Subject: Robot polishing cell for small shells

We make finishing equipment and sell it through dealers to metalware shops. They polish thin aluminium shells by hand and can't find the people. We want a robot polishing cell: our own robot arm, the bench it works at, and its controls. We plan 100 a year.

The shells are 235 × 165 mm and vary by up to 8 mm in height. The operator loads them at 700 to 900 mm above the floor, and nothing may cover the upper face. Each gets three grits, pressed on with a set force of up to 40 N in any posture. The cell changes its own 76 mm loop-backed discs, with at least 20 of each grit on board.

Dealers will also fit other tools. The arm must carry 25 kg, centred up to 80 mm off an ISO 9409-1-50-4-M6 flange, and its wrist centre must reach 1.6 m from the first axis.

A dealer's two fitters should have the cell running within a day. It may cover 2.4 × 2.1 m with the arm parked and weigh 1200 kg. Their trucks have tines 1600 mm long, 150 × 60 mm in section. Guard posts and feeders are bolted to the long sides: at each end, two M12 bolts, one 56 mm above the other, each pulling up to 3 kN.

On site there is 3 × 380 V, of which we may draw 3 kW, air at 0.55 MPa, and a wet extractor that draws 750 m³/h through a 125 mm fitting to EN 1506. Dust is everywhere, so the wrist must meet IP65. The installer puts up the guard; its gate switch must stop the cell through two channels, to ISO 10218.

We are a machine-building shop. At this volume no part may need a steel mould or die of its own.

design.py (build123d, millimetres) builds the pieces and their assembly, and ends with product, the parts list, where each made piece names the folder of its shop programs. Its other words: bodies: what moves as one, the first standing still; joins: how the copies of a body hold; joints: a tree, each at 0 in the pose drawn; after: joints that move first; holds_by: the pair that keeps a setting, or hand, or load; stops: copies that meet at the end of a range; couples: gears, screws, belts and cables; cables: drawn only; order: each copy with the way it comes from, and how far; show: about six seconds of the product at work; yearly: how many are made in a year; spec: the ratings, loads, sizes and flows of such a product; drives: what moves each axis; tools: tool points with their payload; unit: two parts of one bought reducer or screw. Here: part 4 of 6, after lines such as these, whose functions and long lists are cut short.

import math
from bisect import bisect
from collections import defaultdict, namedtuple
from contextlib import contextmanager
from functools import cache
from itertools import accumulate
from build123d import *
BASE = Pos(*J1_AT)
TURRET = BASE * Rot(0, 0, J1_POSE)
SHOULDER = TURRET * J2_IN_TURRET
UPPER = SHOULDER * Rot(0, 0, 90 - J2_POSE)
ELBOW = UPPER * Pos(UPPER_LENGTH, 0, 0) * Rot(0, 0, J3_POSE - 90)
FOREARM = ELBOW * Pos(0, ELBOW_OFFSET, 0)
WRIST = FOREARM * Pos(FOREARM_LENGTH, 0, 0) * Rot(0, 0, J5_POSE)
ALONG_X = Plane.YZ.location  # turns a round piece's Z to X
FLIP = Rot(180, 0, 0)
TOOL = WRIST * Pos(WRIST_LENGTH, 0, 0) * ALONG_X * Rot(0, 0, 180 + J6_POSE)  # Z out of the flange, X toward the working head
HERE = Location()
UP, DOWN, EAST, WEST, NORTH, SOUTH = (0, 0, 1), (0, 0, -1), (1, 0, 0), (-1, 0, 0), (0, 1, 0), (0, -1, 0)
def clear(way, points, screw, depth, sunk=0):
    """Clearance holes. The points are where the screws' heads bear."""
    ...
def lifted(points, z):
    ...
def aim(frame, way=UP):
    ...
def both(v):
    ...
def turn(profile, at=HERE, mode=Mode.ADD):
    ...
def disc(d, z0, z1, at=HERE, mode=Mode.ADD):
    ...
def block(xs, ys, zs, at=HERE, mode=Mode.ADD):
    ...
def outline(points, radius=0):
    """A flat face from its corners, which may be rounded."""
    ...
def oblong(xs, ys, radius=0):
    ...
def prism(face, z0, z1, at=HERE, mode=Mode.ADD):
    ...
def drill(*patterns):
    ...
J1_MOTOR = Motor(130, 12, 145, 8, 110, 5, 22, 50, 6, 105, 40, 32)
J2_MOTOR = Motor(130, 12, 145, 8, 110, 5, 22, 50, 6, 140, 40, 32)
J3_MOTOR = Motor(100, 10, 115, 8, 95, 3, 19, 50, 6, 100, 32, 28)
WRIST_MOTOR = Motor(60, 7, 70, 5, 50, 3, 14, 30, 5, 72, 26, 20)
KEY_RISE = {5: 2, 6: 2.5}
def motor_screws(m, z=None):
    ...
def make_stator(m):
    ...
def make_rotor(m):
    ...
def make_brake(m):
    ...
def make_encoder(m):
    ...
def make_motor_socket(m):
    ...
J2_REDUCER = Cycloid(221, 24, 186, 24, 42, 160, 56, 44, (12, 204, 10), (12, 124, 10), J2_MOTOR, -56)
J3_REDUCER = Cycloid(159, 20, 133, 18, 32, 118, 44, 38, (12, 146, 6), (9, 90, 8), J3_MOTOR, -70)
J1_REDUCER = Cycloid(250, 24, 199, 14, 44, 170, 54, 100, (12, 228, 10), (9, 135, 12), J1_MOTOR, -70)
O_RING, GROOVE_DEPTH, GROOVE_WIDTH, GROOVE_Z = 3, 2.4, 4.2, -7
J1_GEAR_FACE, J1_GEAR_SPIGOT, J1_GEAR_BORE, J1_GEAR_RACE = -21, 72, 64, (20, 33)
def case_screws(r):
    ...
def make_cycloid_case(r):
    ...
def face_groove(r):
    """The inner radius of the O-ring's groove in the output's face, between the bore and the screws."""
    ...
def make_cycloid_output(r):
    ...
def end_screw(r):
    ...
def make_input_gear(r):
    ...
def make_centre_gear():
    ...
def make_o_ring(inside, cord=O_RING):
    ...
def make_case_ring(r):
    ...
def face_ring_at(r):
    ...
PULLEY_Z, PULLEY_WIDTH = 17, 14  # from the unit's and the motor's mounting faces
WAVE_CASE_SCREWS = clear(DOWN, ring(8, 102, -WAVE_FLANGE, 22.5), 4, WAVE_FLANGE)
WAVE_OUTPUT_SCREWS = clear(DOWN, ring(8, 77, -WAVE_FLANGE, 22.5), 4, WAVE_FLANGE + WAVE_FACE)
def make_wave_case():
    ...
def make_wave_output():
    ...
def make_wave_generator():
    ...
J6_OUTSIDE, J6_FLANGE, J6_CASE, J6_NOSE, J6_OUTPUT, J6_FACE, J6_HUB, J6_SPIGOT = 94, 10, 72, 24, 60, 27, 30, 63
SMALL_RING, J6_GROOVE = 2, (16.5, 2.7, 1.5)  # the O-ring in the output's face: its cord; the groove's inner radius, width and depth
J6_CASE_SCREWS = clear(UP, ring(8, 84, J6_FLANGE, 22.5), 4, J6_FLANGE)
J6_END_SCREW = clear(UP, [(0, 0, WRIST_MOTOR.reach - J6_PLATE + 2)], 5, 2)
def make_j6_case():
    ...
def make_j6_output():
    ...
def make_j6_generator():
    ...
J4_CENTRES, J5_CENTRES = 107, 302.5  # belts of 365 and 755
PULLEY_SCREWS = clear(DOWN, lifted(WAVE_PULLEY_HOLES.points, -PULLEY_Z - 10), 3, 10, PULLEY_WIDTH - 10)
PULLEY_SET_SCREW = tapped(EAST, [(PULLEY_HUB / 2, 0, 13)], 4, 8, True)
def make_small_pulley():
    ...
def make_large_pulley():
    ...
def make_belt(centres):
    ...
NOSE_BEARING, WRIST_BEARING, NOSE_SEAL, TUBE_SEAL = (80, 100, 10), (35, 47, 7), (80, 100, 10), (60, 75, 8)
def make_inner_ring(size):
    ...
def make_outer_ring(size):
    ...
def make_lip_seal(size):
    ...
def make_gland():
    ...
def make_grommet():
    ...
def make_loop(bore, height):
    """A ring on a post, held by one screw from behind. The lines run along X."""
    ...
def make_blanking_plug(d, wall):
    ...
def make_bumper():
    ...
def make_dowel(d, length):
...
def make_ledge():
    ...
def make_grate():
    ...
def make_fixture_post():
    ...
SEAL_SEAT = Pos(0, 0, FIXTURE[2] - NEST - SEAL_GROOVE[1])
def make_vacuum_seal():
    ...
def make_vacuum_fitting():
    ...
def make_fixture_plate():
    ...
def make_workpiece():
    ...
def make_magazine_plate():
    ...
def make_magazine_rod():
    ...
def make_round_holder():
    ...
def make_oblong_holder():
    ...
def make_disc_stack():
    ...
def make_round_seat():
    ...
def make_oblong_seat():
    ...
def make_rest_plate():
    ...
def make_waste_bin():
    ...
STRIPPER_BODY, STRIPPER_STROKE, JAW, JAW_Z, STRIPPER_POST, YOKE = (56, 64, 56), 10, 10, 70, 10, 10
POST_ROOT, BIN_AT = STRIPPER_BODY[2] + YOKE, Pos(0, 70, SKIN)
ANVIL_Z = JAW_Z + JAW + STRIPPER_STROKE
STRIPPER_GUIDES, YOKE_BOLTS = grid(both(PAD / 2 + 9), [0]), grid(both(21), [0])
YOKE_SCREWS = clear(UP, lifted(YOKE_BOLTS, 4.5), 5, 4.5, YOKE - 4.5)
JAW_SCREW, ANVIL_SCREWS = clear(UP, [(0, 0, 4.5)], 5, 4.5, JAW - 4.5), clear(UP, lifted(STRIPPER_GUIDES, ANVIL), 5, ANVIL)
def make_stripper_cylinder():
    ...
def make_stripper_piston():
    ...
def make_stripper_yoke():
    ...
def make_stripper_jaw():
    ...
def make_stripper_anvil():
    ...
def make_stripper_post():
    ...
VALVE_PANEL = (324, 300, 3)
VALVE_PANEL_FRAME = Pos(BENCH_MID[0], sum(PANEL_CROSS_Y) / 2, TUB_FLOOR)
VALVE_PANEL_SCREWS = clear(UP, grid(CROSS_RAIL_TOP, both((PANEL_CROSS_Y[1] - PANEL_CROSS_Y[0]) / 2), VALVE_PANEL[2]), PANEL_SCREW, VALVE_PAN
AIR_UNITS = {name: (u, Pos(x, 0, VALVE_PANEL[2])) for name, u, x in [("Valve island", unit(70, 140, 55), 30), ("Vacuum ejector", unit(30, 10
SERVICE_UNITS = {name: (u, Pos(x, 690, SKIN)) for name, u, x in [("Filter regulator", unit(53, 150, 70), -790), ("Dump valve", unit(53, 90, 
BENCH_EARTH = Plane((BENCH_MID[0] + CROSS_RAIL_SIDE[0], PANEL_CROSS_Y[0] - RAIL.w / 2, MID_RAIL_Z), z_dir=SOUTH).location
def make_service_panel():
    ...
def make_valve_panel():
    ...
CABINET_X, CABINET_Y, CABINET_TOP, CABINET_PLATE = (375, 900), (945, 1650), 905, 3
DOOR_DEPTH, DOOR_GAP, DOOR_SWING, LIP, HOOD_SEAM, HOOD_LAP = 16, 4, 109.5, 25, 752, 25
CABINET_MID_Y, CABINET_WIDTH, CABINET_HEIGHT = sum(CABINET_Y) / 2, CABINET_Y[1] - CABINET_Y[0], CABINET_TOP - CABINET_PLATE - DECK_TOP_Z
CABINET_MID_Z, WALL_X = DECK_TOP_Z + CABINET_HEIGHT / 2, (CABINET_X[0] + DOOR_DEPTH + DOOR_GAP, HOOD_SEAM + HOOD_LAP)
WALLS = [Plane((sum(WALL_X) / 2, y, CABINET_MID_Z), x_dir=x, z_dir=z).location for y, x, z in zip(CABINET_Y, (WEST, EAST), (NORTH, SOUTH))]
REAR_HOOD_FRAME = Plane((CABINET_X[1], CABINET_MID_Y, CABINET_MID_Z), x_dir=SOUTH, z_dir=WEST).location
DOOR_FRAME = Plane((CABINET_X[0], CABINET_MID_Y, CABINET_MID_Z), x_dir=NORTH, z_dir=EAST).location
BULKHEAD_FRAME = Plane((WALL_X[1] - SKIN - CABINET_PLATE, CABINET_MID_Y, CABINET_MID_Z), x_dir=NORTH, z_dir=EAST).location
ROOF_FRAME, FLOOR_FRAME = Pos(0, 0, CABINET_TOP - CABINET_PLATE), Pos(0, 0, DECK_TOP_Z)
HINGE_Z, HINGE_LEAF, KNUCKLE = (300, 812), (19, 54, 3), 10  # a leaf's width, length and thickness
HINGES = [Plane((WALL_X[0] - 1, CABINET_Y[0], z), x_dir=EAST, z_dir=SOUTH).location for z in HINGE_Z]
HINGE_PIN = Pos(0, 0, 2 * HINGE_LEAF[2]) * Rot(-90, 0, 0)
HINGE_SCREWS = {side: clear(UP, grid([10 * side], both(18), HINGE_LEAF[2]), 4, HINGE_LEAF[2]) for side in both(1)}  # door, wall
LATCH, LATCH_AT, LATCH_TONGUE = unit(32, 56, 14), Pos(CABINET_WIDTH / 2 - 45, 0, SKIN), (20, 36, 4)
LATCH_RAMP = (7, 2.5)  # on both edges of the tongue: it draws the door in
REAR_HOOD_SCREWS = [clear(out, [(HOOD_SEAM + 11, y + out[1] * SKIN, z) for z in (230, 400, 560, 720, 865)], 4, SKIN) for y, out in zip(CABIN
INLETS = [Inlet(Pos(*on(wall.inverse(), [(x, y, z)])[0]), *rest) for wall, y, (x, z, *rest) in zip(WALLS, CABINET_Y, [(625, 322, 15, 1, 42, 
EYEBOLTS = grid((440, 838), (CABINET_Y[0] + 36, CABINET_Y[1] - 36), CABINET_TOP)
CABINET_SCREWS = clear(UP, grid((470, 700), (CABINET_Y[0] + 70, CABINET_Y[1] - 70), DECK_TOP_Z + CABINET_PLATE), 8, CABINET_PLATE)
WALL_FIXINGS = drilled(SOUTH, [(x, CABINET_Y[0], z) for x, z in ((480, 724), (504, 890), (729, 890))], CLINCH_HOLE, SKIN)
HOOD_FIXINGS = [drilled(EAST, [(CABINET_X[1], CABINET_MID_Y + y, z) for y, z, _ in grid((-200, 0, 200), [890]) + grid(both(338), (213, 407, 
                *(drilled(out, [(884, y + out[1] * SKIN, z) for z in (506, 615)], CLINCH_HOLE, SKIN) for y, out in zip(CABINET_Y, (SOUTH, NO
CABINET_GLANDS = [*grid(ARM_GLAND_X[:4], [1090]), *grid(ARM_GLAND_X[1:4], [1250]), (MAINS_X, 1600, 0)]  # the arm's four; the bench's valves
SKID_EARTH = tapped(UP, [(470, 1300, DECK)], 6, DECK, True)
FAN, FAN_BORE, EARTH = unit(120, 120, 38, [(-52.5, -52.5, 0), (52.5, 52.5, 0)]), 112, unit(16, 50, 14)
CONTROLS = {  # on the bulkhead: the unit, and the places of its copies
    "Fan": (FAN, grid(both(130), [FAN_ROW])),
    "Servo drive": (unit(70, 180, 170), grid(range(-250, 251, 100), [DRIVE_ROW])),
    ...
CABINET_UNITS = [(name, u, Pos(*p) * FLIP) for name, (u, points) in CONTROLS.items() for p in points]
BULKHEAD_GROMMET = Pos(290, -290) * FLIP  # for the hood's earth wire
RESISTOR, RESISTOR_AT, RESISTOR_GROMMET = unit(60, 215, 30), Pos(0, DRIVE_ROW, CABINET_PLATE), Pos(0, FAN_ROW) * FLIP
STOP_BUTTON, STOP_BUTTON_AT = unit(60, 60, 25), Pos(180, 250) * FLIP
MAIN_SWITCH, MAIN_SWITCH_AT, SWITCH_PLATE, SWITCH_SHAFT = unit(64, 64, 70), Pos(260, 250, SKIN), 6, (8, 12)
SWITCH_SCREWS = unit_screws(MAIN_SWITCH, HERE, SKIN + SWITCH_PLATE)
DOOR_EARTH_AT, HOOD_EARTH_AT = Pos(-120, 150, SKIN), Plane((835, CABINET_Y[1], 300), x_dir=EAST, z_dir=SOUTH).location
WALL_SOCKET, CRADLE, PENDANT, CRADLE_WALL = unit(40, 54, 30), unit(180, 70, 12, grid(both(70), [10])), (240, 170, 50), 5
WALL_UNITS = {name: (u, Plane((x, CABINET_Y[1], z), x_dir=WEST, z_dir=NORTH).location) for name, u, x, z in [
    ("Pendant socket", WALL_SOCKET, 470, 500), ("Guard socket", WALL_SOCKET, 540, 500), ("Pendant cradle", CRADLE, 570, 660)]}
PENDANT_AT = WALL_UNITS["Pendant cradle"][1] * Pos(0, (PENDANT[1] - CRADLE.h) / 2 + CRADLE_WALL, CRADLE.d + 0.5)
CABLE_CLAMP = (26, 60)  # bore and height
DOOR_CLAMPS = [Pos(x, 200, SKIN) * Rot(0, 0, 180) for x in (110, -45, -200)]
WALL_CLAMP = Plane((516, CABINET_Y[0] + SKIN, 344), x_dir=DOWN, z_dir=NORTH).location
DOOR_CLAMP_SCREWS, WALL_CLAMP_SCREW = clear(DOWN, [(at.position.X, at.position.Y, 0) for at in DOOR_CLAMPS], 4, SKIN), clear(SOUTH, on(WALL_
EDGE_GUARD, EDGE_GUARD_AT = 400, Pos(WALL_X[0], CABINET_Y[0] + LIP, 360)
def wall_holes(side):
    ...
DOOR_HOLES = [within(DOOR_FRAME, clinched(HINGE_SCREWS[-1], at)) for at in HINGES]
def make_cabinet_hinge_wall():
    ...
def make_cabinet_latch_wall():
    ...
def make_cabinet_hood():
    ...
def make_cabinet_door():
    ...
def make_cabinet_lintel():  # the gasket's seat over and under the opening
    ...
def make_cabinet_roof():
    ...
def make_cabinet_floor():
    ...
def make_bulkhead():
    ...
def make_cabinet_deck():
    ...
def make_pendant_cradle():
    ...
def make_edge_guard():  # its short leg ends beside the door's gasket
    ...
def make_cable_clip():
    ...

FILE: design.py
def make_moving_leaf():
    w, length, t = HINGE_LEAF
    with BuildPart() as leaf:
        prism(oblong((-w, -KNUCKLE / 2 - 0.5), both(length / 2)), 0, t)
        block((-w, -1), both(9), (0, t))
        disc(KNUCKLE, *both(9), HINGE_PIN)
        disc(4.1, *both(9), HINGE_PIN, Mode.SUBTRACT)
        drill(HINGE_SCREWS[-1])
    return leaf.part


def make_latch_case():
    with BuildPart() as case:
        add(make_unit(LATCH))
        disc(12.1, 0, LATCH.d, mode=Mode.SUBTRACT)
        disc(16.1, 3.9, 8.1, mode=Mode.SUBTRACT)
    return case.part


def make_latch_cam():
    w, reach, t = LATCH_TONGUE
    behind = DOOR_DEPTH + DOOR_GAP  # the back of the wall's lip
    with BuildPart() as cam:
        disc(12, -SKIN, behind)
        disc(16, 4, 8)
        prism(oblong((-w / 2, reach), both(w / 2), 4), behind, behind + t)
        for s in both(1):
            prism(outline([(s * w / 2, behind), (s * (w / 2 - LATCH_RAMP[0]), behind), (s * w / 2, behind + LATCH_RAMP[1])]), w / 2, reach, ALONG_X, Mode.SUBTRACT)
        block(both(3.5), both(3.5), (-SKIN, 3), mode=Mode.SUBTRACT)  # for a square key
    return cam.part


def make_clinch_nut():
    body_, height, shank = CLINCH_NUT
    with BuildPart() as nut:
        disc(body_, 0, height)
        disc(CLINCH_HOLE, -shank, 0)
        disc(4, -shank, height, mode=Mode.SUBTRACT)
    return nut.part


def make_fan():
    with BuildPart() as fan:
        add(make_unit(FAN))
        disc(FAN_BORE, 0, FAN.d, mode=Mode.SUBTRACT)
        disc(45, 2, FAN.d)
        for angle in range(0, 360, 90):  # struts
            block((20, 58), both(3), (FAN.d - 4, FAN.d), Rot(0, 0, angle))
    return fan.part


def make_eyebolt():  # DIN 580 M10
    with BuildPart() as eye:
        turn([(0, -17), (5, -17), (5, 0), (12.5, 0), (12.5, 3), (7, 8), (0, 8)])
        with Locations(Pos(0, 0, 22.5) * Rot(90, 0, 0)):
            Torus(17.5, 4.5)
    return eye.part


# ---------------------------------------------------------------- assembly
# Each step enters its copies in the order of assembly and in the body that they move with.
# The arm's covers, motor pilots and grease plugs go on with liquid gasket, and the screws and studs of arm and tool with thread locker
places, bodies, joins, order = defaultdict(list), defaultdict(list, frame=[]), [], []
open_groups = [order]


def put(way, travel, *items):
    """One step. items: (piece, body, place, place, ...). Gives the copies' names."""
    names = []
    for piece, link, *ats in items:
        for at in ats:
            places[piece].append(at)
            names.append(f"{piece}-{len(places[piece])}")
            bodies[link].append(names[-1])
    open_groups[-1].append({"put": names, "from": list(way), "travel": travel})
    return names


def comes(**how):
    """Gives the last step another way in than a straight one."""
    open_groups[-1][-1] = {"put": open_groups[-1][-1]["put"], **how}


@contextmanager
def group(name, way, travel):
    """What is built aside, and then brought in as one."""
    open_groups.append([])
    yield
    built = open_groups.pop()
    open_groups[-1] += [{"group": name, "steps": built}, {"put": ["@" + name], "from": list(way), "travel": travel}]


def screw(frame, holes, length, link="frame", kind="Screw", past=15):
    return put(aim(frame, holes.way), length + holes.above + past, (f"{kind} M{holes.screw}x{length}", link, *(frame * Plane(p, z_dir=holes.way).location for p in holes.points)))


def join(how, copy, *others):
    joins.extend([copy, other, how] for other in others)


def weld(way, travel, piece, at, *to):
    (copy,) = put(way, travel, (piece, "frame", at))
    join("weld", copy, *to)
    return copy


def motor(size, at, link, rotor, socket_turn=None):
    plug = [] if socket_turn is None else [(f"{size} motor socket", link, at * Rot(0, 0, socket_turn))]
    return put(aim(at, DOWN), 160, (f"{size} motor stator", link, at), (f"{size} motor rotor", rotor, at), (f"{size} motor brake", link, at), (f"{size} motor encoder", link, at), *plug)


def bearing(name, at, way, inner, outer, housing):
    rings = put(way, 40, (f"{name} bearing inner ring", inner, at), (f"{name} bearing outer ring", outer, at))
    join("press", rings[1], housing)


def cycloid(name, r, at, output_at, link, output, rotor):
    with group(f"{name} reducer", aim(at), 80):
        put(aim(at), 80, (f"{name} reducer case", link, at), (f"{name} reducer output", output, output_at), (f"{name} reducer input gear", rotor, at))
        put(aim(at, DOWN), 40, (f"{name} O-ring", link, at * Pos(0, 0, GROOVE_Z)))
        put(aim(at), 20, (f"{name} output O-ring", output, output_at * face_ring_at(r)))


def belt_drive(name, unit_at, motor_at, link, socket_turn):
    """The pulley on a strain wave unit, the motor on its slotted plate, and the belt."""
    back = aim(motor_at)
    put(back, 50, ("Large pulley", f"{name} input", unit_at))
    screw(unit_at, PULLEY_SCREWS, 16, f"{name} input")
    with group(f"{name} motor", back, 200):
        motor("Wrist", motor_at, link, f"{name} rotor", socket_turn)
        put(back, 50, ("Motor plate", link, motor_at))
        screw(motor_at, motor_screws(WRIST_MOTOR), 12, link)
        put(back, 40, ("Small pulley", f"{name} rotor", motor_at))
        screw(motor_at, PULLEY_SET_SCREW._replace(points=[(WRIST_MOTOR.shaft / 2 + KEY_RISE[5] + 6, 0, PULLEY_SET_SCREW.points[0][2])]), 6, f"{name} rotor", "Set screw")
    screw(motor_at, MOTOR_PLATE_SCREWS, 14, link)
    put(back, 40, (f"{name} belt", link, unit_at * Pos(0, 0, -PULLEY_Z - PULLEY_WIDTH / 2)))
    comes(in_place="wound")  # an endless belt: it goes on together with the large pulley, and the motor plate is then drawn tight


def board(name, frame, holes, link):
    """A board on four spacers; frame is the board's underside."""
    way = aim(frame)
    put(way, 30, ("Board spacer", link, *(frame * Pos(x, y, -SPACER) for x, y, _ in holes)))
    put(way, 40, (name, link, frame))
    screw(frame, clear(UP, lifted(holes, BOARD_THICKNESS), 3, BOARD_THICKNESS), 6, link)


def mount(name, u, frame, at, wall, link="frame"):
    put(aim(frame * at), 60, (name, link, frame * at))
    screw(frame, unit_screws(u, at, wall), 10, link)


def clinch(sheet, frame, patterns, link="frame"):
    for h in patterns:
        inward = tuple(-v for v in h.way)
        join("press", sheet, *put(aim(frame, inward), 12, ("Clinch nut M4", link, *(frame * Plane(p, z_dir=inward).location * Pos(0, 0, h.depth) for p in h.points))))


def close_fixings(frame, *patterns):
    for h in patterns:
        screw(frame, clear(h.way, h.points, PANEL_SCREW, SKIN), 8, kind="Button screw")


def build_skid():  # MAG welds; the fixing holes of skid and bench frame are drilled and tapped on the finished weldments
    front = weld(UP, 200, "Front beam", FRONT_BEAM)
    end = weld(UP, 200, "End beam", END_BEAM, front)
    rear = weld(UP, 200, "Rear beam", REAR_BEAM, end)
    middle = weld(UP, 200, "Middle beam", MIDDLE_BEAM, end)
    fork = weld(UP, 200, "Fork beam", FORK_BEAM, front, rear, middle)
    sleeves = {s: weld(EAST, SKID_LENGTH, "Fork sleeve", Pos((SKID_LENGTH + SLEEVE_START) / 2, (SKID_WIDTH + s * FORK_PITCH) / 2, SLEEVE_Z), fork) for s in both(1)}
    for x, bay in JOISTS:
        at = Pos(x, SKID_WIDTH / 2 + bay * (BEAM.w + JOIST_LENGTH) / 2, SKID_TOP - JOIST.h / 2) * Rot(0, 0, 90)
        weld(UP, 100, "Joist", at, middle, rear if bay > 0 else front, *[sleeves[bay]] * (x > SLEEVE_START))
    for sx, across in ((-1, end), (1, fork)):
        for sy, along in ((-1, front), (1, rear)):
            corner = Pos((1 + sx) * SKID_LENGTH / 2, (1 + sy) * SKID_WIDTH / 2)
            weld(DOWN, 60, "Skid foot", corner * Plane((-sx * FOOT[0] / 2, -sy * FOOT[1] / 2, SKID_FOOT * (sx != sy)), x_dir=(-sx, 0, 0), z_dir=(0, 0, sx * sy)).location, across, along)
            weld(UP, 80, "Lifting block", corner * Pos(-sx * (BEAM.w / 2 + 2), -sy * (BEAM.w / 2 + 2), SKID_TOP), across, along)
            weld((0, sy, 0), 60, "Coupling lug", corner * Pos(-sx * (BEAM.w / 2 + 4), 0, 72) * Rot(-90 * sy, 0, 0), along)
    weld(UP, 80, "Right deck", DECK_FRAME, front, middle)
    weld(UP, 80, "Cabinet deck", DECK_FRAME, middle, rear)
    for h in BEAM_GLANDS["middle"] + BEAM_GLANDS["rear"]:
        put(h.way, 30, ("Cable gland", "frame", *(Plane(p, z_dir=h.way).location for p in h.points)))
    for k, at in enumerate(JOIST_CLIPS, len(JOISTS) - 1):
        join("glue", *put(DOWN, 40, ("Cable clip", "frame", at)), f"Joist-{k}")


def build_bench_frame():
    for foot in POST_FEET:
        at = Pos(foot.position.X, foot.position.Y, POST_Z) * Plane((0, 0, 0), x_dir=UP, z_dir=aim(foot, WEST)).location
        with group(f"post {len(places['Bench post']) + 1}", UP, 700):
            weld(UP, 60, "Bench post", at, weld(UP, 20, "Post foot", foot))
    post = lambda row, side: f"Bench post-{2 * row + (side > 0) + 1}"
    rails, tops = {}, {}
    for side in both(1):
        for bay in both(1):
            at = BENCH * Pos(side * FRAME_X, bay * FRAME_Y / 2, MID_RAIL_Z) * Plane((0, 0, 0), x_dir=(0, bay, 0), z_dir=(0, 0, side * bay)).location
            rails[side, bay] = weld(UP, 400, "Mid rail", at, post(1, side), post(1 + bay, side))
    for end in both(1):
        weld(UP, 400, "Cross rail", BENCH * Pos(0, end * FRAME_Y, MID_RAIL_Z) * Rot(0, 0, 90 + 90 * end), *(post(1 + end, s) for s in both(1)))
    for y in (*TUB_CROSS_Y, *PANEL_CROSS_Y):
        weld(UP, 400, "Cross rail", Pos(BENCH_MID[0], y, MID_RAIL_Z), *(rails[s, 1 if y > BENCH_MID[1] else -1] for s in both(1)))
    for side in both(1):
        tops[side] = weld(UP, 80, "Top rail", BENCH * Pos(side * FRAME_X, 0, TOP_RAIL_Z) * Rot(0, 0, 90 * side), *(post(row, side) for row in range(3)))
    for y in (BENCH_MID[1] - FRAME_Y, *TOP_CROSS_Y, BENCH_MID[1] + FRAME_Y):
        weld(UP, 80, "Cross rail", Pos(BENCH_MID[0], y, TOP_RAIL_Z) * Rot(0, 0, 180 * (y > SEAM_Y)), *tops.values())


def build_tubs():
    with group("well", UP, 400):
        tub = weld(UP, 400, "Well tub", WELL_FRAME)
        weld(SOUTH, 60, "Well front", WELL_FRAME * Pos(0, SKIN - WELL.l / 2) * Rot(90, 0, 0), tub)
        weld(NORTH, 60, "Well back", WELL_FRAME * Pos(0, WELL.l / 2) * Rot(90, 0, 0), tub)
    with group("pocket", UP, 400):
        tub = weld(UP, 400, "Pocket tub", POCKET_FRAME)
        weld(WEST, 60, "Pocket side", POCKET_FRAME * Pos(-POCKET.w / 2, 0) * ALONG_X, tub)
        weld(EAST, 60, "Pocket side", POCKET_FRAME * Pos(POCKET.w / 2 - SKIN, 0) * ALONG_X, tub)
    join("weld", "Well tub-1", "Cross rail-3", "Cross rail-4")
    join("weld", "Pocket tub-1", "Cross rail-5", "Cross rail-6")
    weld(NORTH, 1200, "Duct", DUCT_FRAME, "Well back-1", "Cross rail-2")

def build_stations():
    join("press", *put(SOUTH, 20, ("Grommet", "frame", WELL_FRAME * Pos(0, WELL.l / 2 - SKIN, VACUUM_Z) * Rot(90, 0, 0))), "Well back-1")
    join("press", *put(SOUTH, 20, ("Port plug", "frame", WELL_FRAME * Pos(WELL_PORT_AT[0], WELL.l / 2 - SKIN, WELL_PORT_AT[1]) * Rot(90, 0, 0))), "Well back-1")
    put(SOUTH, 30, ("Earth stud M4", "frame", BENCH_EARTH))
    for ledge in LEDGES:
        put(UP, 200, ("Ledge", "frame", ledge))
        screw(ledge, LEDGE_SCREWS, 12, kind="Button screw")
        put(aim(ledge, SOUTH), 80, ("Nut M5", "frame", *(ledge * Pos(x, -SKIN, z) * Rot(90, 0, 0) for x, _, z in LEDGE_SCREWS.points)))
    with group("stripper", SOUTH, 30):
        put(SOUTH, 80, ("Stripper cylinder", "frame", STRIPPER), ("Stripper piston", "jaw", STRIPPER))
        put(SOUTH, 40, ("Stripper yoke", "frame", STRIPPER * Pos(0, 0, STRIPPER_BODY[2])))
        screw(STRIPPER * Pos(0, 0, STRIPPER_BODY[2]), YOKE_SCREWS, 12)
        put(SOUTH, 60, ("Stripper post", "frame", *(STRIPPER * Pos(x, y, POST_ROOT) for x, y, _ in STRIPPER_GUIDES)))
        put(SOUTH, 40, ("Stripper jaw", "jaw", STRIPPER * Pos(0, 0, JAW_Z)))
        screw(STRIPPER * Pos(0, 0, JAW_Z), JAW_SCREW, 12, "jaw")
        put(SOUTH, 40, ("Stripper anvil", "frame", STRIPPER * Pos(0, 0, ANVIL_Z)))
        screw(STRIPPER * Pos(0, 0, ANVIL_Z), ANVIL_SCREWS, 16)
    comes(path=[[0, -10, 0], [0, 0, 120]])
    screw(HERE, STRIPPER_SCREWS, 12)
    with group("valve panel", UP, 400):
        put(UP, 40, ("Valve panel", "frame", VALVE_PANEL_FRAME))
        for name, (u, at) in AIR_UNITS.items():
            mount(name, u, VALVE_PANEL_FRAME, at, VALVE_PANEL[2])
    screw(VALVE_PANEL_FRAME, VALVE_PANEL_SCREWS, 8, kind="Button screw")
    join("rests", *put(UP, 400, ("Waste bin", "frame", POCKET_FRAME * BIN_AT)), "Pocket tub-1")
    comes(path=[[0, -120, 0], [0, 0, 400]])
    with group("fixture", UP, 200):
        (plate,) = put(UP, 40, ("Fixture plate", "frame", FIXTURE_FRAME))
        join("glue", *put(UP, 20, ("Vacuum seal", "frame", FIXTURE_FRAME * SEAL_SEAT)), plate)
        put(DOWN, 30, ("Vacuum fitting", "frame", FIXTURE_FRAME * FLIP))
        put(DOWN, 40, ("Fixture post", "frame", *(FIXTURE_FRAME * Pos(x, y, -FIXTURE_POST_LENGTH) for x, y, _ in FIXTURE_POSTS)))
        screw(FIXTURE_FRAME, FIXTURE_SCREWS, 20)
        put(DOWN, 40, ("Grate", "frame", GRATE_FRAME))
        screw(GRATE_FRAME, FIXTURE_POST_SCREWS, 16)
    screw(GRATE_FRAME, GRATE_SCREWS, 10, kind="Button screw")
    put(UP, 60, ("Well top", "frame", TOP_FRAME))
    with group("store top", UP, 60):
        clinch(*put(UP, 40, ("Store top", "frame", TOP_FRAME)), TOP_FRAME, [TOP_FIXINGS])
        close_fixings(TOP_FRAME, TOP_FIXINGS)
        with group("magazine", UP, 40):
            put(UP, 40, ("Magazine plate", "frame", MAGAZINE_FRAME))
            put(UP, 40, ("Rest plate", "frame", *RESTS))
            screw(HERE, REST_SCREWS, 8)
        screw(HERE, MAGAZINE_SCREWS, 8)
        mount("Disc sensor", DISC_SENSOR, HERE, DISC_SENSOR_FRAME, SKIN)
    screw(TOP_FRAME, near(TOP_SCREWS, lambda p: not (p[0] < 0 and MAGAZINE_Y[0] < p[1] + BENCH_MID[1] < MAGAZINE_Y[1])), 8, kind="Button screw")
    put(UP, 200, ("Magazine rod", "frame", *(Pos(*p) for p in ROD_POINTS)))
    for shape, stacks in (("Round", STACKS[:2]), ("Oblong", STACKS[2:])):
        for stack in stacks:
            (seat_,) = put(UP, 200, (f"{shape} seat", "frame", stack))
            join("rests", seat_, "Magazine plate-1")
            (holder,) = put(UP, 200, (f"{shape} holder", "frame", stack * Pos(0, 0, STACK_SEAT)))
            join("rests", holder, seat_)
            join("rests", *put(UP, 100, ("Disc stack", "frame", stack * Pos(0, 0, STACK_SEAT + NEST_FLOOR))), holder)
    with group("service panel", WEST, 30):
        put(WEST, 30, ("Service panel", "frame", panel_frame(WEST)))
        for name, (u, at) in SERVICE_UNITS.items():
            mount(name, u, panel_frame(WEST), at, SKIN)
    screw(panel_frame(WEST), SIDE_PANEL_SCREWS, 8, kind="Button screw")
    for piece, screws, out in (("Side panel", SIDE_PANEL_SCREWS, EAST), ("End panel", END_PANEL_SCREWS, SOUTH), ("Rear panel", END_PANEL_SCREWS, NORTH)):
        put(out, 40, (piece, "frame", panel_frame(out)))
        screw(panel_frame(out), screws, 8, kind="Button screw")
    join("rests", *put(UP, 100, ("Workpiece", "frame", FIXTURE_FRAME * Pos(0, 0, FIXTURE[2] - NEST))), "Fixture plate-1")  # in work the vacuum holds it too


def build_cabinet():
    put(DOWN, 180, ("Cable gland", "frame", *(DECK_FRAME * Pos(*p) * FLIP for p in CABINET_GLANDS)))
    put(UP, 40, ("Earth stud M6", "frame", DECK_FRAME * Pos(*SKID_EARTH.points[0])))
    with group("cabinet", UP, 200):
        floor = weld(UP, 40, "Cabinet floor", FLOOR_FRAME)
        bulkhead = weld(UP, 40, "Bulkhead", BULKHEAD_FRAME, floor)
        walls = []
        for side, (piece, at) in enumerate(zip(("Cabinet hinge wall", "Cabinet latch wall"), WALLS)):
            with group(piece.lower(), aim(at, DOWN), 60):
                walls.append(weld(UP, 60, piece, at, floor, bulkhead))
                clinch(walls[-1], at, wall_holes(side))
        roof = weld(UP, 40, "Cabinet roof", ROOF_FRAME, *walls)
        for z, plate in ((DECK_TOP_Z + LIP / 2, floor), (CABINET_TOP - CABINET_PLATE - LIP / 2, roof)):
            weld(WEST, 40, "Cabinet lintel", Pos(WALL_X[0], CABINET_MID_Y, z) * ALONG_X, plate)
        put(UP, 40, ("Eyebolt", "frame", *(Pos(*p) * Rot(0, 0, 45) for p in EYEBOLTS)))
        for pair, out in ((EYEBOLTS[:2], -150), (EYEBOLTS[2:], 150)):
            put(DOWN, 30, ("Nut M10", "frame", *(Pos(x, y, z - CABINET_PLATE) * FLIP for x, y, z in pair)))
            comes(path=[[0, 0, -30], [out, 0, 0]])
    screw(HERE, CABINET_SCREWS, 12, past=50)
    close_fixings(HERE, WALL_FIXINGS)
    for piece, inlet, wall, at in zip(("Small filter mat", "Large filter mat"), INLETS, walls, WALLS):
        join("glue", *put(aim(at), 30, (piece, "frame", at * inlet.at * Pos(0, 0, SKIN))), wall)
        comes(path=[[30 * v for v in aim(at)], [-400, 0, 0]])
    for name, (u, at) in WALL_UNITS.items():
        mount(name, u, HERE, at, SKIN)
    join("rests", *put(UP, 100, ("Teach pendant", "frame", PENDANT_AT)), "Pendant cradle-1")
    join("press", *put(WEST, 20, ("Grommet", "frame", BULKHEAD_FRAME * BULKHEAD_GROMMET)), bulkhead)
    join("press", *put(WEST, 20, ("Grommet", "frame", BULKHEAD_FRAME * RESISTOR_GROMMET)), bulkhead)
    mount("Braking resistor", RESISTOR, BULKHEAD_FRAME, RESISTOR_AT, CABINET_PLATE)
    for name, u, at in CABINET_UNITS:
        mount(name, u, BULKHEAD_FRAME, at, CABINET_PLATE)
    with group("cabinet hood", EAST, 200):
        clinch(*put(EAST, 40, ("Cabinet hood", "frame", REAR_HOOD_FRAME)), HERE, HOOD_FIXINGS)
        close_fixings(HERE, *HOOD_FIXINGS)
        mount("Earth terminal", EARTH, HERE, HOOD_EARTH_AT, SKIN)
    for screws in REAR_HOOD_SCREWS:
        screw(HERE, screws, 8, kind="Button screw")
    put(NORTH, 30, ("Cable clamp", "frame", WALL_CLAMP))
    comes(path=[[0, 40, 0], [-180, 0, 0]])
    screw(HERE, WALL_CLAMP_SCREW, 10, kind="Button screw")
    join("glue", *put(NORTH, 30, ("Edge guard", "frame", EDGE_GUARD_AT)), walls[0])
    with group("door", WEST, 120):
        (door,) = put(WEST, 40, ("Cabinet door", "door", DOOR_FRAME))
        clinch(door, DOOR_FRAME, DOOR_HOLES, "door")
        for name, u, at in [("Emergency stop", STOP_BUTTON, STOP_BUTTON_AT), ("Earth terminal", EARTH, DOOR_EARTH_AT)]:
            mount(name, u, DOOR_FRAME, at, SKIN, "door")
        put(EAST, 40, ("Main switch", "door", DOOR_FRAME * MAIN_SWITCH_AT))
        put(WEST, 40, ("Switch handle", "door", DOOR_FRAME * MAIN_SWITCH_AT))
        screw(DOOR_FRAME * MAIN_SWITCH_AT, SWITCH_SCREWS, 16, "door")
        put(EAST, 40, ("Cable clamp", "door", *(DOOR_FRAME * at for at in DOOR_CLAMPS)))
        screw(DOOR_FRAME, DOOR_CLAMP_SCREWS, 10, "door", "Button screw")
        put(EAST, 60, ("Latch case", "door", DOOR_FRAME * LATCH_AT), ("Latch cam", "latch", DOOR_FRAME * LATCH_AT))
        screw(DOOR_FRAME, unit_screws(LATCH, LATCH_AT, SKIN), 10, "door")
        join("glue", door, *put(EAST, 40, ("Door gasket", "door", DOOR_FRAME)))
    comes(path=[[0, -18, 0], [-120, 0, 0]])  # it is hung with the latch open
    for at in HINGES:
        put(SOUTH, 30, ("Fixed leaf", "frame", at), ("Moving leaf", "door", at))
        for side, link in ((1, "frame"), (-1, "door")):
            screw(at, HINGE_SCREWS[side], 8, link, "Button screw")


def strain_relief(link, at, insert_at, length, travel):
    """A collar on its insert, and the screw of this length that holds it down."""
    with group(f"{link} collar", aim(at), travel):
        (insert,) = put(aim(at), 40, ("Cable insert", link, insert_at))
        join("clamp", *put(aim(insert_at, DOWN), 20, ("Harness clamp", link, at)), insert)
        screw(at * COLLAR_LUGS, COLLAR_PINCH[0], 20, link)
    screw(at, HARNESS_CLAMP_SCREW, length, link, past=travel)


def build_base():
    gear_at = TURRET * J1_UNIT * Rot(0, 0, 180 / WHEEL_TEETH)
    wheel_at = gear_at * Pos(0, 0, J1_GEAR_FACE) * FLIP
    put(UP, 100, ("Base", "frame", BASE))
    for piece, h in (("Grease fitting", GREASE_PORT), ("Grease nipple", GREASE_INLET)):
        put(h.way, 40, (piece, "frame", BASE * Plane(h.points[0], z_dir=h.way).location))
    put(UP, 100, ("J1 tube O-ring", "frame", BASE * Pos(0, 0, J1_SEAT - TUBE_RING_RECESS[1] / 2)))
    with group("J1 tube", UP, 100):
        (tube,) = put(UP, 100, ("J1 cable tube", "frame", BASE * Pos(0, 0, J1_SEAT)))
        join("press", *put(UP, 170, ("J1 liner", "frame", BASE * Pos(0, 0, J1_SEAT))), tube)
    screw(BASE * Pos(0, 0, J1_SEAT), J1_TUBE_SCREWS, 12)
    with group("turret", UP, 180):
        put(UP, 100, ("Turret", "turret", TURRET))
        with group("J1 reducer", DOWN, 100):
            put(DOWN, 80, ("J1 reducer case", "turret", TURRET * J1_UNIT), ("J1 reducer carrier", "frame", BASE * J1_CARRIER), ("J1 reducer centre gear", "J1 input", gear_at))
            put(UP, 40, ("J1 O-ring", "turret", TURRET * J1_UNIT * Pos(0, 0, GROOVE_Z)))
            put(DOWN, 20, ("J1 output O-ring", "frame", BASE * J1_CARRIER * face_ring_at(J1_REDUCER)))
            put(UP, 40, ("J1 wheel", "J1 input", wheel_at))
            screw(wheel_at, WHEEL_SCREWS, 25, "J1 input")
        screw(TURRET * J1_UNIT, case_screws(J1_REDUCER), 40, "turret")
    screw(BASE, CARRIER_SCREWS, 35, past=200)
    join("press", *put(UP, 40, ("J1 lip seal", "turret", TURRET * Pos(0, 0, J1_MOTOR_Z - TUBE_SEAL[2]))), "Turret-1")
    screw(TURRET * Pos(0, 0, -3), J1_PLUGS, 10, "turret", "Set screw")
    at = TURRET * J1_MOTOR_FRAME
    with group("J1 motor", UP, 100):
        motor("J1", at, "turret", "J1 rotor")
        put(DOWN, 60, ("J1 pinion", "J1 rotor", at))
        screw(at, PINION_SET_SCREW._replace(points=[(J1_MOTOR.shaft / 2 + KEY_RISE[6] + 6, 0, PINION_SET_SCREW.points[0][2])]), 6, "J1 rotor", "Set screw")
    screw(at, motor_screws(J1_MOTOR), 25, "turret", past=180)
    put(UP, 200, ("Clamp post", "turret", TURRET * Pos(*CLAMP_POST_AT, J1_MOTOR_Z)))
    strain_relief("turret", TURRET * HARNESS_CLAMP_AT, TURRET * Pos(HARNESS_CLAMP_AT.position), 30, 190)
    strain_relief("frame", BASE * BASE_CLAMP_AT, BASE * j1_way()[0] * Pos(0, 0, -INSERT[1]), 20, 50)
    put(UP, 80, ("Encoder splitter", "turret", TURRET * Pos(HOOD_AT, 0, HOOD_Z)))
    screw(TURRET * Pos(HOOD_AT, 0, HOOD_Z), SPLITTER_SCREWS, 12, "turret")
    put(UP, 80, ("Turret hood", "turret", TURRET * Pos(HOOD_AT, 0, HOOD_Z)))
    screw(TURRET * Pos(HOOD_AT, 0, HOOD_Z), HOOD_SCREWS, 16, "turret")
    box = BASE * BOX_IN_BASE
    board("Battery board", BASE * BATTERY_BOARD_FRAME, BATTERY_BOARD_HOLES, "frame")
    put(WEST, 80, ("Connector box", "frame", box))
    screw(box, BOX_SCREWS, 16)
    with group("connector plate", aim(box * BOX_END), 60):
        put(UP, 40, ("Connector plate", "frame", box * BOX_END))
        put(aim(box * BOX_END), 40, ("Air coupling", "frame", box * BOX_END * AIR_UNION_AT))
    screw(box * BOX_END, CONNECTOR_PLATE_SCREWS, 12)
    for piece, c, length in (("Encoder socket", SIGNAL_CONNECTOR, 8), ("Power socket", POWER_CONNECTOR, 10)):
        put(aim(box * BOX_END), 40, (piece, "frame", box * BOX_END * c.at))
        screw(box * BOX_END * c.at, connector_screws(c), length)


def build_upper_arm():
    at, side = TURRET * J2_UNIT, aim(SHOULDER)
    cycloid("J2", J2_REDUCER, at, UPPER * Pos(0, 0, J2_SEAT), "turret", "upper arm", "J2 rotor")
    screw(at, case_screws(J2_REDUCER), 40, "turret")
    screw(TURRET, J2_OUTLET[-1], 10, "turret", "Set screw", 60)
    motor("J2", TURRET * J2_MOTOR_FRAME, "turret", "J2 rotor")
    screw(TURRET * J2_MOTOR_FRAME, motor_screws(J2_MOTOR), 25, "turret", past=210)
    screw(at, end_screw(J2_REDUCER), 40, "J2 rotor")
    with group("upper arm", side, 120):
        put(side, 100, ("Upper arm", "upper arm", UPPER))
        put(aim(UPPER, DOWN), 40, ("Cable gland", "upper arm", *(UPPER * Pos(*p) * FLIP for p in UPPER_GLANDS)))
        put(aim(UPPER, DOWN), 40, ("Bumper", "upper arm", UPPER * Pos(*BUMPER_AT) * FLIP))
    screw(UPPER, J2_ARM_SCREWS, 45, "upper arm")
    screw(UPPER, GREASE_PLUGS._replace(way=UP, points=lifted(GREASE_PLUGS.points, 128)), 10, "upper arm", "Set screw")


def build_elbow():
    forward, back = aim(FOREARM, EAST), aim(FOREARM, WEST)
    with group("elbow", aim(UPPER, DOWN), 300):
        put(UP, 100, ("Elbow", "elbow", ELBOW))
        cycloid("J3", J3_REDUCER, ELBOW * J3_UNIT, UPPER * J3_IN_UPPER, "elbow", "upper arm", "J3 rotor")
        screw(ELBOW * J3_UNIT, case_screws(J3_REDUCER), 30, "elbow")
        screw(ELBOW, J3_OUTLET[-1], 10, "elbow", "Set screw", 45)
        motor("J3", ELBOW * J3_MOTOR_FRAME, "elbow", "J3 rotor")
        screw(ELBOW * J3_MOTOR_FRAME, motor_screws(J3_MOTOR), 25, "elbow", past=160)
        screw(ELBOW * J3_UNIT, end_screw(J3_REDUCER), 40, "J3 rotor")
        join("glue", *put(back, 80, ("Window seal", "elbow", ELBOW * J4_UNIT)), "Elbow-1")
        bearing("Nose", ELBOW * J4_AXIS * Pos(0, 0, ELBOW_NOSE - NOSE_BEARING[2] - NOSE_SEAL[2] - 1), forward, "forearm", "elbow", "Elbow-1")
        join("press", *put(forward, 40, ("J4 lip seal", "elbow", ELBOW * J4_AXIS * Pos(0, 0, ELBOW_NOSE - NOSE_SEAL[2]))), "Elbow-1")
        put(aim(ELBOW, DOWN), 40, ("Cable gland", "elbow", *(ELBOW * Pos(*p) * FLIP for p in ELBOW_GLANDS)))
        board("Valve board", ELBOW * SIDE_COVER * Pos(0, 0, SPACER), VALVE_BOARD_HOLES, "elbow")
        put(aim(ELBOW), 60, ("Elbow side cover", "elbow", ELBOW * SIDE_COVER))
        screw(ELBOW * SIDE_COVER, SIDE_COVER_SCREWS, 16, "elbow")
    screw(UPPER, J3_ARM_SCREWS, 35, "upper arm")


def build_wrist():
    nose = aim(WRIST, EAST)
    with group("wrist", nose, 200):
        put(nose, 100, ("Wrist body", "wrist", WRIST))
        bearing("Wrist", WRIST * Pos(0, 0, -WRIST_SIDE), aim(WRIST, DOWN), "forearm", "wrist", "Wrist body-1")
        at = WRIST * J6_MOTOR_FRAME
        with group("J6 motor", nose, 150):
            motor("Wrist", at, "wrist", "J6 rotor", -90)
            put(nose, 50, ("J6 motor plate", "wrist", at))
            screw(at, motor_screws(WRIST_MOTOR), 12, "wrist")
        at = WRIST * J6_UNIT
        put(nose, 50, ("J6 unit case", "wrist", at), ("J6 unit output", "flange", TOOL * Pos(0, 0, -FLANGE_THICKNESS - J6_FACE)), ("J6 wave generator", "J6 rotor", at))
        screw(at, J6_CASE_SCREWS, 25, "wrist")
        screw(at, J6_END_SCREW, 12, "J6 rotor")
        put(nose, 20, ("J6 output O-ring", "flange", TOOL * Pos(0, 0, SMALL_RING / 2 - FLANGE_THICKNESS - J6_GROOVE[2])))
        put(nose, 30, ("Tool flange", "flange", TOOL))
        screw(TOOL, FLANGE_SCREWS, 12, "flange")
        put(aim(WRIST, WEST), 30, ("Wrist cap", "wrist", WRIST * ALONG_X * Pos(0, 0, WRIST_BACK)))
        screw(WRIST * ALONG_X * Pos(0, 0, WRIST_BACK), CAP_SCREWS, 12, "wrist")

def build_forearm():
    forward, back, side, far = aim(FOREARM, EAST), aim(FOREARM, WEST), aim(FOREARM), aim(FOREARM, DOWN)
    with group("forearm", forward, 250):
        put(forward, 100, ("Forearm", "forearm", FOREARM))
        with group("forearm shaft", back, 40):
            put(back, 100, ("Forearm shaft", "forearm", FOREARM * ALONG_X))
            put(forward, 220, ("J4 cable tube", "forearm", FOREARM * ALONG_X))
            screw(FOREARM * ALONG_X, J4_TUBE_SCREWS, 12, "forearm", past=120)
        screw(FOREARM * ALONG_X, SHAFT_SCREWS, 16, "forearm")
        build_wrist()
        at = FOREARM * J5_UNIT
        put(side, 60, ("Wave unit case", "forearm", at), ("Wave unit output", "wrist", WRIST * J5_OUTPUT), ("Wave generator", "J5 input", at))
        screw(at, WAVE_CASE_SCREWS, 20, "forearm")
        screw(WRIST * J5_OUTPUT, WAVE_OUTPUT_SCREWS, 45, "wrist")
        (trunnion,) = put(far, 50, ("Trunnion", "forearm", FOREARM * J5_AT))
        screw(FOREARM * J5_AT, TRUNNION_SCREWS, 12, "forearm")
        join("snap", *put(far, 50, ("Cable bush", "forearm", FOREARM * J5_AT)), trunnion)
        belt_drive("J5", at, FOREARM * J5_MOTOR_FRAME, "forearm", 0)
        put(far, 30, ("Wrist plug", "forearm", FOREARM * WRIST_PLUG_AT))
        screw(FOREARM * WRIST_PLUG_AT, WRIST_PLUG_SCREWS, 12, "forearm")
        put(side, 60, ("Forearm belt cover", "forearm", FOREARM))
        with group("cable cover", far, 60):
            put(far, 60, ("Forearm cable cover", "forearm", FOREARM))
            put(far, 30, ("Hose guide", "forearm", FOREARM * Pos(*HOSE_GUIDE_AT) * FLIP))
            screw(FOREARM, HOSE_GUIDE_SCREW, 16, "forearm")
        for way in (1, -1):
            screw(FOREARM, cover_screws(way), 16, "forearm")
        join("press", "Forearm cable cover-1", *put(far, 20, ("Grommet", "forearm", *(FOREARM * Pos(*p) * FLIP for p in GROMMETS))))
    join("glue", "Nose bearing inner ring-1", "Forearm shaft-1")
    join("glue", "Wrist bearing inner ring-1", "Trunnion-1")
    put(back, 120, ("J4 hub", "forearm", FOREARM * ALONG_X))
    screw(FOREARM * ALONG_X, J4_HUB_SCREWS, 20, "forearm", past=70)
    at = ELBOW * J4_UNIT
    put(back, 100, ("Wave unit case", "elbow", at), ("Wave unit output", "forearm", at), ("Wave generator", "J4 input", at))
    screw(at, WAVE_CASE_SCREWS, 20, "elbow")
    screw(at, WAVE_OUTPUT_SCREWS, 45, "forearm")
    belt_drive("J4", at, ELBOW * J4_MOTOR_FRAME, "elbow", 90)
    put(back, 50, ("Belt cover", "elbow", ELBOW * J4_AXIS * Pos(0, 0, ELBOW_BACK)))
    screw(ELBOW * J4_AXIS * Pos(0, 0, ELBOW_BACK), BELT_COVER_SCREWS, 16, "elbow")


def build_tool():
    nose = aim(TOOL)
    join("press", *put(nose, 30, ("Dowel 6x14", "flange", TOOL * Pos(FLANGE_CIRCLE / 2, 0, -7))), "Tool flange-1")
    put(nose, 40, ("Tool adapter", "flange", TOOL))
    with group("valve bracket", nose, 40):
        put(nose, 20, ("Valve bracket", "flange", TOOL * Pos(0, 0, ADAPTER_LENGTH)))
        mount("Tool valve block", VALVE_BLOCK, TOOL * Pos(0, 0, ADAPTER_LENGTH), VALVE_BLOCK_AT, BRACKET, "flange")
    put(nose, 40, ("Tool hub", "flange", TOOL))
    screw(TOOL, HUB_SCREWS, 60, "flange")
    for k, head in enumerate(HEADS, 1):
        at, floating, spinning, orbiting = TOOL * head, f"head {k}", f"spindle {k}", f"pad {k}"
        out = aim(at)
        with group(f"float unit {k}", out, 40):
            (housing,) = put(out, 40, ("Float housing", "flange", at * PORT_SIDES[k - 1]))
            join("glue", housing, *put(out, 40, ("Guide bush", "flange", *(at * Pos(x, 0, HOUSING_LENGTH - BUSH[2]) for x in both(GUIDES)))))
            with group(f"sander {k}", out, 80):
                sander, *_ = put(out, 40, ("Sander", floating, at), ("Sander spindle", spinning, at), ("Pad shaft", orbiting, at * ECCENTRIC))
                (clamp,) = put(aim(at, DOWN), 70, ("Sander clamp", floating, at * Pos(0, 0, CLAMP_Z)))
                join("clamp", clamp, sander)
                join("press", clamp, *put(aim(at, DOWN), 30, ("Guide rod", floating, *(at * Pos(x, 0, CLAMP_Z + CLAMP_THICKNESS - GUIDE_ROD[1]) for x in both(GUIDES)))))
                screw(at * Pos(0, 0, CLAMP_Z), PINCH_SCREW, 20, floating)
                put(aim(at, DOWN), 30, ("Float cylinder", "flange", at), ("Float piston", floating, at))
            screw(at, CYLINDER_SCREWS, 10, "flange")
        screw(at, HOUSING_SCREWS, 16, "flange", past=60)
        put(out, 20, ("Backing pad", orbiting, at * ECCENTRIC * Pos(0, 0, PAD_Z[0])), ("Abrasive disc", orbiting, at * ECCENTRIC * Pos(0, 0, PAD_Z[1])))  # the disc clings to the pad's hooks, and is listed as part of it


build_skid()
put(UP, 80, ("Left deck", "frame", DECK_FRAME))
screw(HERE, DECK_SCREWS, 20, kind="Button screw")
join("press", *put(UP, 30, ("Deck plug", "frame", DECK_FRAME * Pos(*ANCHOR_HOLE.points[0]))), "Left deck-1")
join("press", "Right deck-1", *put(UP, 40, ("Dowel 10x30", "frame", *(Pos(x, y, SKID_TOP) for x, y, _ in ARM_PLATE_DOWELS[1].points))))
put(UP, 80, ("Arm plate", "frame", ARM_PLATE_FRAME))
screw(HERE, ARM_PLATE_SCREWS, 35)
join("press", "Arm plate-1", *put(UP, 60, ("Dowel 12x40", "frame", *(Pos(x, y, z - BASE_DOWEL[1] / 2) for x, y, z in ARM_PLATE_DOWELS[0].points))))
with group("bench frame", UP, 100):
    build_bench_frame()
    build_tubs()
screw(HERE, BENCH_SCREWS, 16)
build_stations()
build_cabinet()
with group("arm", UP, 900):
    build_base()
    build_upper_arm()
    build_elbow()
    build_forearm()
for x, y, z in FOOT_SCREWS.points:
    screw(BASE, FOOT_SCREWS._replace(points=[(x, y, z)]), 35)
    comes(path=[[0, 0, 60], [x / 2, y / 2, 0], [0, 0, 120]])
put(UP, 20, ("Earth stud M6", "frame", BASE * Pos(*BASE_EARTH.points[0])))
build_tool()


def copies(name, piece):
    return [at * piece for at in places[name]]


if __name__ == "__main__":
    assembly = Compound(children=[
        *copies("Front beam", make_front_beam()),  # Front beam
        *copies("Rear beam", make_rear_beam()),  # Rear beam
        *copies("End beam", make_end_beam()),  # End beam
        *copies("Middle beam", make_middle_beam()),  # Middle beam
        *copies("Fork beam", make_fork_beam()),  # Fork beam
        *copies("Fork sleeve", make_fork_sleeve()),  # Fork sleeve
        *copies("Joist", make_joist()),  # Joist
        *copies("Skid foot", make_skid_foot()),  # Skid foot
        *copies("Lifting block", make_lifting_block()),  # Lifting block
        *copies("Coupling lug", make_coupling_lug()),  # Coupling lug
        *copies("Left deck", make_left_deck()),  # Left deck
        *copies("Right deck", make_right_deck()),  # Right deck
        *copies("Cabinet deck", make_cabinet_deck()),  # Cabinet deck
        *copies("Arm plate", make_arm_plate()),  # Arm plate
        *copies("Post foot", make_post_foot()),  # Post foot
        *copies("Bench post", make_bench_post()),  # Bench post
        *copies("Top rail", make_top_rail()),  # Top rail
        *copies("Mid rail", make_mid_rail()),  # Mid rail
        *copies("Cross rail", make_cross_rail()),  # Cross rail
        *copies("Well tub", make_well_tub()),  # Well tub
        *copies("Well front", make_well_front()),  # Well front
        *copies("Well back", make_well_back()),  # Well back
        *copies("Pocket tub", make_pocket_tub()),  # Pocket tub
        *copies("Pocket side", make_pocket_side()),  # Pocket side
        *copies("Side panel", make_side_panel()),  # Side panel
        *copies("End panel", make_end_panel()),  # End panel
        *copies("Service panel", make_service_panel()),  # Service panel
        *copies("Rear panel", make_rear_panel()),  # Rear panel
        *copies("Well top", make_well_top()),  # Well top
        *copies("Store top", make_store_top()),  # Store top
        *copies("Duct", make_duct()),  # Duct
        *copies("Valve panel", make_valve_panel()),  # Valve panel
        *copies("Ledge", make_ledge()),  # Ledge
        *copies("Grate", make_grate()),  # Grate
        *copies("Fixture post", make_fixture_post()),  # Fixture post
        *copies("Fixture plate", make_fixture_plate()),  # Fixture plate
        *copies("Magazine plate", make_magazine_plate()),  # Magazine plate
        *copies("Magazine rod", make_magazine_rod()),  # Magazine rod
        *copies("Round seat", make_round_seat()),  # Round seat
        *copies("Oblong seat", make_oblong_seat()),  # Oblong seat
        *copies("Round holder", make_round_holder()),  # Round holder
        *copies("Oblong holder", make_oblong_holder()),  # Oblong holder
        *copies("Rest plate", make_rest_plate()),  # Rest plate
        *copies("Stripper jaw", make_stripper_jaw()),  # Stripper jaw
        *copies("Stripper anvil", make_stripper_anvil()),  # Stripper anvil
        *copies("Stripper post", make_stripper_post()),  # Stripper post
        *copies("Stripper yoke", make_stripper_yoke()),  # Stripper yoke
        *copies("Cabinet floor", make_cabinet_floor()),  # Cabinet floor
        *copies("Bulkhead", make_bulkhead()),  # Bulkhead
        *copies("Cabinet hinge wall", make_cabinet_hinge_wall()),  # Cabinet hinge wall
        *copies("Cabinet latch wall", make_cabinet_latch_wall()),  # Cabinet latch wall
        *copies("Cabinet lintel", make_cabinet_lintel()),  # Cabinet lintel
        *copies("Cabinet roof", make_cabinet_roof()),  # Cabinet roof
        *copies("Cabinet hood", make_cabinet_hood()),  # Cabinet hood
        *copies("Cabinet door", make_cabinet_door()),  # Cabinet door
        *copies("Base", make_base()),  # Base
        *copies("J1 cable tube", make_j1_cable_tube()),  # J1 cable tube
        *copies("J1 liner", make_j1_liner()),  # J1 liner
        *copies("Connector box", make_connector_box()),  # Connector box
        *copies("Connector plate", make_connector_plate()),  # Connector plate
        *copies("Battery board", make_battery_board()),  # Battery board
        *copies("Turret", make_turret()),  # Turret
        *copies("Turret hood", make_turret_hood()),  # Turret hood
        *copies("Harness clamp", make_harness_clamp()),  # Harness clamp
        *copies("J1 wheel", make_j1_wheel()),  # J1 wheel
        *copies("J1 pinion", make_j1_pinion()),  # J1 pinion
        *copies("Upper arm", make_upper_arm()),  # Upper arm
        *copies("Elbow", make_elbow()),  # Elbow
        *copies("Elbow side cover", make_elbow_side_cover()),  # Elbow side cover
        *copies("Belt cover", make_belt_cover()),  # Belt cover
        *copies("Valve board", make_valve_board()),  # Valve board
        *copies("Motor plate", make_motor_plate()),  # Motor plate
        *copies("J4 hub", make_j4_hub()),  # J4 hub
        *copies("Forearm shaft", make_forearm_shaft()),  # Forearm shaft
        *copies("J4 cable tube", make_j4_cable_tube()),  # J4 cable tube
        *copies("Forearm", make_forearm()),  # Forearm
        *copies("Forearm belt cover", make_forearm_belt_cover()),  # Forearm belt cover
        *copies("Forearm cable cover", make_forearm_cable_cover()),  # Forearm cable cover
        *copies("Trunnion", make_trunnion()),  # Trunnion
        *copies("Wrist body", make_wrist_body()),  # Wrist body
        *copies("Wrist cap", make_wrist_cap()),  # Wrist cap
        *copies("J6 motor plate", make_j6_motor_plate()),  # J6 motor plate
        *copies("Tool flange", make_tool_flange()),  # Tool flange
        *copies("Tool adapter", make_tool_adapter()),  # Tool adapter
        *copies("Valve bracket", make_valve_bracket()),  # Valve bracket
        *copies("Tool hub", make_tool_hub()),  # Tool hub
        *copies("Float housing", make_float_housing()),  # Float housing
        *copies("Sander clamp", make_sander_clamp()),  # Sander clamp
        *copies("J1 motor stator", make_stator(J1_MOTOR)),  # J1 motor stator
        *copies("J1 motor rotor", make_rotor(J1_MOTOR)),  # J1 motor rotor
        *copies("J1 motor brake", make_brake(J1_MOTOR)),  # J1 motor brake
        *copies("J1 motor encoder", make_encoder(J1_MOTOR)),  # J1 motor encoder
        *copies("J2 motor stator", make_stator(J2_MOTOR)),  # J2 motor stator
        *copies("J2 motor rotor", make_rotor(J2_MOTOR)),  # J2 motor rotor
        *copies("J2 motor brake", make_brake(J2_MOTOR)),  # J2 motor brake
        *copies("J2 motor encoder", make_encoder(J2_MOTOR)),  # J2 motor encoder
        *copies("J3 motor stator", make_stator(J3_MOTOR)),  # J3 motor stator
        *copies("J3 motor rotor", make_rotor(J3_MOTOR)),  # J3 motor rotor
        *copies("J3 motor brake", make_brake(J3_MOTOR)),  # J3 motor brake
        *copies("J3 motor encoder", make_encoder(J3_MOTOR)),  # J3 motor encoder
        *copies("Wrist motor stator", make_stator(WRIST_MOTOR)),  # Wrist motor stator
        *copies("Wrist motor rotor", make_rotor(WRIST_MOTOR)),  # Wrist motor rotor
        *copies("Wrist motor brake", make_brake(WRIST_MOTOR)),  # Wrist motor brake
        *copies("Wrist motor encoder", make_encoder(WRIST_MOTOR)),  # Wrist motor encoder
        *copies("Wrist motor socket", make_motor_socket(WRIST_MOTOR)),  # Wrist motor socket
        *copies("Wrist plug", make_wrist_plug()),  # Wrist plug
        *copies("J1 reducer case", make_cycloid_case(J1_REDUCER)),  # J1 reducer case
        *copies("J1 reducer carrier", make_cycloid_output(J1_REDUCER)),  # J1 reducer carrier
        *copies("J1 reducer centre gear", make_centre_gear()),  # J1 reducer centre gear
        *copies("J2 reducer case", make_cycloid_case(J2_REDUCER)),  # J2 reducer case
        *copies("J2 reducer output", make_cycloid_output(J2_REDUCER)),  # J2 reducer output
        *copies("J2 reducer input gear", make_input_gear(J2_REDUCER)),  # J2 reducer input gear
        *copies("J3 reducer case", make_cycloid_case(J3_REDUCER)),  # J3 reducer case
        *copies("J3 reducer output", make_cycloid_output(J3_REDUCER)),  # J3 reducer output
        *copies("J3 reducer input gear", make_input_gear(J3_REDUCER)),  # J3 reducer input gear
        *copies("J1 O-ring", make_case_ring(J1_REDUCER)),  # J1 O-ring
        *copies("J1 output O-ring", make_o_ring(face_groove(J1_REDUCER))),  # J1 output O-ring
        *copies("J2 O-ring", make_case_ring(J2_REDUCER)),  # J2 O-ring
        *copies("J2 output O-ring", make_o_ring(face_groove(J2_REDUCER))),  # J2 output O-ring
        *copies("J3 O-ring", make_case_ring(J3_REDUCER)),  # J3 O-ring
        *copies("J3 output O-ring", make_o_ring(face_groove(J3_REDUCER))),  # J3 output O-ring
        *copies("J1 tube O-ring", make_o_ring(J1_TUBE / 2, TUBE_RING)),  # J1 tube O-ring
        *copies("Wave unit case", make_wave_case()),  # Wave unit case
        *copies("Wave unit output", make_wave_output()),  # Wave unit output
        *copies("Wave generator", make_wave_generator()),  # Wave generator
        *copies("J6 unit case", make_j6_case()),  # J6 unit case
        *copies("J6 unit output", make_j6_output()),  # J6 unit output
        *copies("J6 wave generator", make_j6_generator()),  # J6 wave generator
        *copies("Small pulley", make_small_pulley()),  # Small pulley
        *copies("Large pulley", make_large_pulley()),  # Large pulley
        *copies("J4 belt", make_belt(J4_CENTRES)),  # J4 belt
        *copies("J5 belt", make_belt(J5_CENTRES)),  # J5 belt
        *copies("Nose bearing inner ring", make_inner_ring(NOSE_BEARING)),  # Nose bearing inner ring
        *copies("Nose bearing outer ring", make_outer_ring(NOSE_BEARING)),  # Nose bearing outer ring
        *copies("Wrist bearing inner ring", make_inner_ring(WRIST_BEARING)),  # Wrist bearing inner ring
        *copies("Wrist bearing outer ring", make_outer_ring(WRIST_BEARING)),  # Wrist bearing outer ring
        *copies("J1 lip seal", make_lip_seal(TUBE_SEAL)),  # J1 lip seal
        *copies("Window seal", make_window_seal()),  # Window seal
        *copies("J6 output O-ring", make_o_ring(J6_GROOVE[0], SMALL_RING)),  # J6 output O-ring
        *copies("J4 lip seal", make_lip_seal(NOSE_SEAL)),  # J4 lip seal
        *copies("Cable gland", make_gland()),  # Cable gland
        *copies("Grommet", make_grommet()),  # Grommet
        *copies("Port plug", make_blanking_plug(WELL_PORT, SKIN)),  # Port plug
        *copies("Deck plug", make_blanking_plug(ANCHOR_ACCESS, DECK)),  # Deck plug
        *copies("Earth stud M4", make_earth_stud(4)),  # Earth stud M4
        *copies("Earth stud M6", make_earth_stud(6)),  # Earth stud M6
        *copies("Cable bush", make_cable_bush()),  # Cable bush
        *copies("Bumper", make_bumper()),  # Bumper
        *copies("Power socket", make_power_socket()),  # Power socket
        *copies("Encoder socket", make_encoder_socket()),  # Encoder socket
        *copies("Air coupling", make_air_union()),  # Air coupling
        *copies("Board spacer", make_spacer()),  # Board spacer
        *copies("Clamp post", make_clamp_post()),  # Clamp post
        *copies("Cable insert", make_cable_insert()),  # Cable insert
        *copies("Grease fitting", make_grease_fitting()),  # Grease fitting
        *copies("Grease nipple", make_grease_nipple()),  # Grease nipple
        *copies("Hose guide", make_loop(*HOSE_GUIDE)),  # Hose guide
        *copies("Cable clamp", make_loop(*CABLE_CLAMP)),  # Cable clamp
        *copies("Edge guard", make_edge_guard()),  # Edge guard
        *copies("Cable clip", make_cable_clip()),  # Cable clip
        *copies("Float cylinder", make_float_cylinder()),  # Float cylinder
        *copies("Float piston", make_float_piston()),  # Float piston
        *copies("Sander", make_sander()),  # Sander
        *copies("Sander spindle", make_spindle()),  # Sander spindle
        *copies("Pad shaft", make_pad_shaft()),  # Pad shaft
        *copies("Backing pad", make_pad()),  # Backing pad
        *copies("Abrasive disc", make_abrasive_disc()),  # Abrasive disc
        *copies("Guide bush", make_guide_bush()),  # Guide bush
        *copies("Guide rod", make_dowel(*GUIDE_ROD)),  # Guide rod
        *copies("Dowel 6x14", make_dowel(DOWEL, 14)),  # Dowel 6x14
        *copies("Dowel 10x30", make_dowel(*PLATE_DOWEL)),  # Dowel 10x30
        *copies("Dowel 12x40", make_dowel(*BASE_DOWEL)),  # Dowel 12x40
        *copies("Tool valve block", make_unit(VALVE_BLOCK)),  # Tool valve block
        *copies("Stripper cylinder", make_stripper_cylinder()),  # Stripper cylinder
        *copies("Stripper piston", make_stripper_piston()),  # Stripper piston
        *copies("Encoder splitter", make_splitter()),  # Encoder splitter
        *copies("Disc sensor", make_unit(DISC_SENSOR)),  # Disc sensor
        *copies("Disc stack", make_disc_stack()),  # Disc stack
        *copies("Workpiece", make_workpiece()),  # Workpiece
        *copies("Vacuum seal", make_vacuum_seal()),  # Vacuum seal
        *copies("Vacuum fitting", make_vacuum_fitting()),  # Vacuum fitting
        *copies("Waste bin", make_waste_bin()),  # Waste bin
        *copies("Filter regulator", make_unit(SERVICE_UNITS["Filter regulator"][0], knob=40)),  # Filter regulator
        *copies("Dump valve", make_unit(SERVICE_UNITS["Dump valve"][0], knob=36)),  # Dump valve
        *copies("Valve island", make_unit(AIR_UNITS["Valve island"][0], fins=4)),  # Valve island
        *copies("Vacuum ejector", make_unit(AIR_UNITS["Vacuum ejector"][0])),  # Vacuum ejector
        *copies("Servo drive", make_unit(CONTROLS["Servo drive"][0], fins=4)),  # Servo drive
        *copies("Braking resistor", make_unit(RESISTOR)),  # Braking resistor
        *copies("Controller", make_unit(CONTROLS["Controller"][0], fins=3)),  # Controller
        *copies("Power supply", make_unit(CONTROLS["Power supply"][0], fins=2)),  # Power supply
        *copies("Safety module", make_unit(CONTROLS["Safety module"][0], fins=2)),  # Safety module
        *copies("Earth terminal", make_unit(EARTH, fins=1)),  # Earth terminal
        *copies("Contactor", make_unit(CONTROLS["Contactor"][0], fins=2)),  # Contactor
        *copies("Control breaker", make_unit(CONTROLS["Control breaker"][0], fins=2)),  # Control breaker
        *copies("Earth bar", make_unit(CONTROLS["Earth bar"][0], fins=1)),  # Earth bar
        *copies("Mains terminal", make_unit(CONTROLS["Mains terminal"][0], fins=2)),  # Mains terminal
        *copies("Pendant socket", make_unit(WALL_SOCKET, knob=30)),  # Pendant socket
        *copies("Guard socket", make_unit(WALL_SOCKET, knob=30)),  # Guard socket
        *copies("Pendant cradle", make_pendant_cradle()),  # Pendant cradle
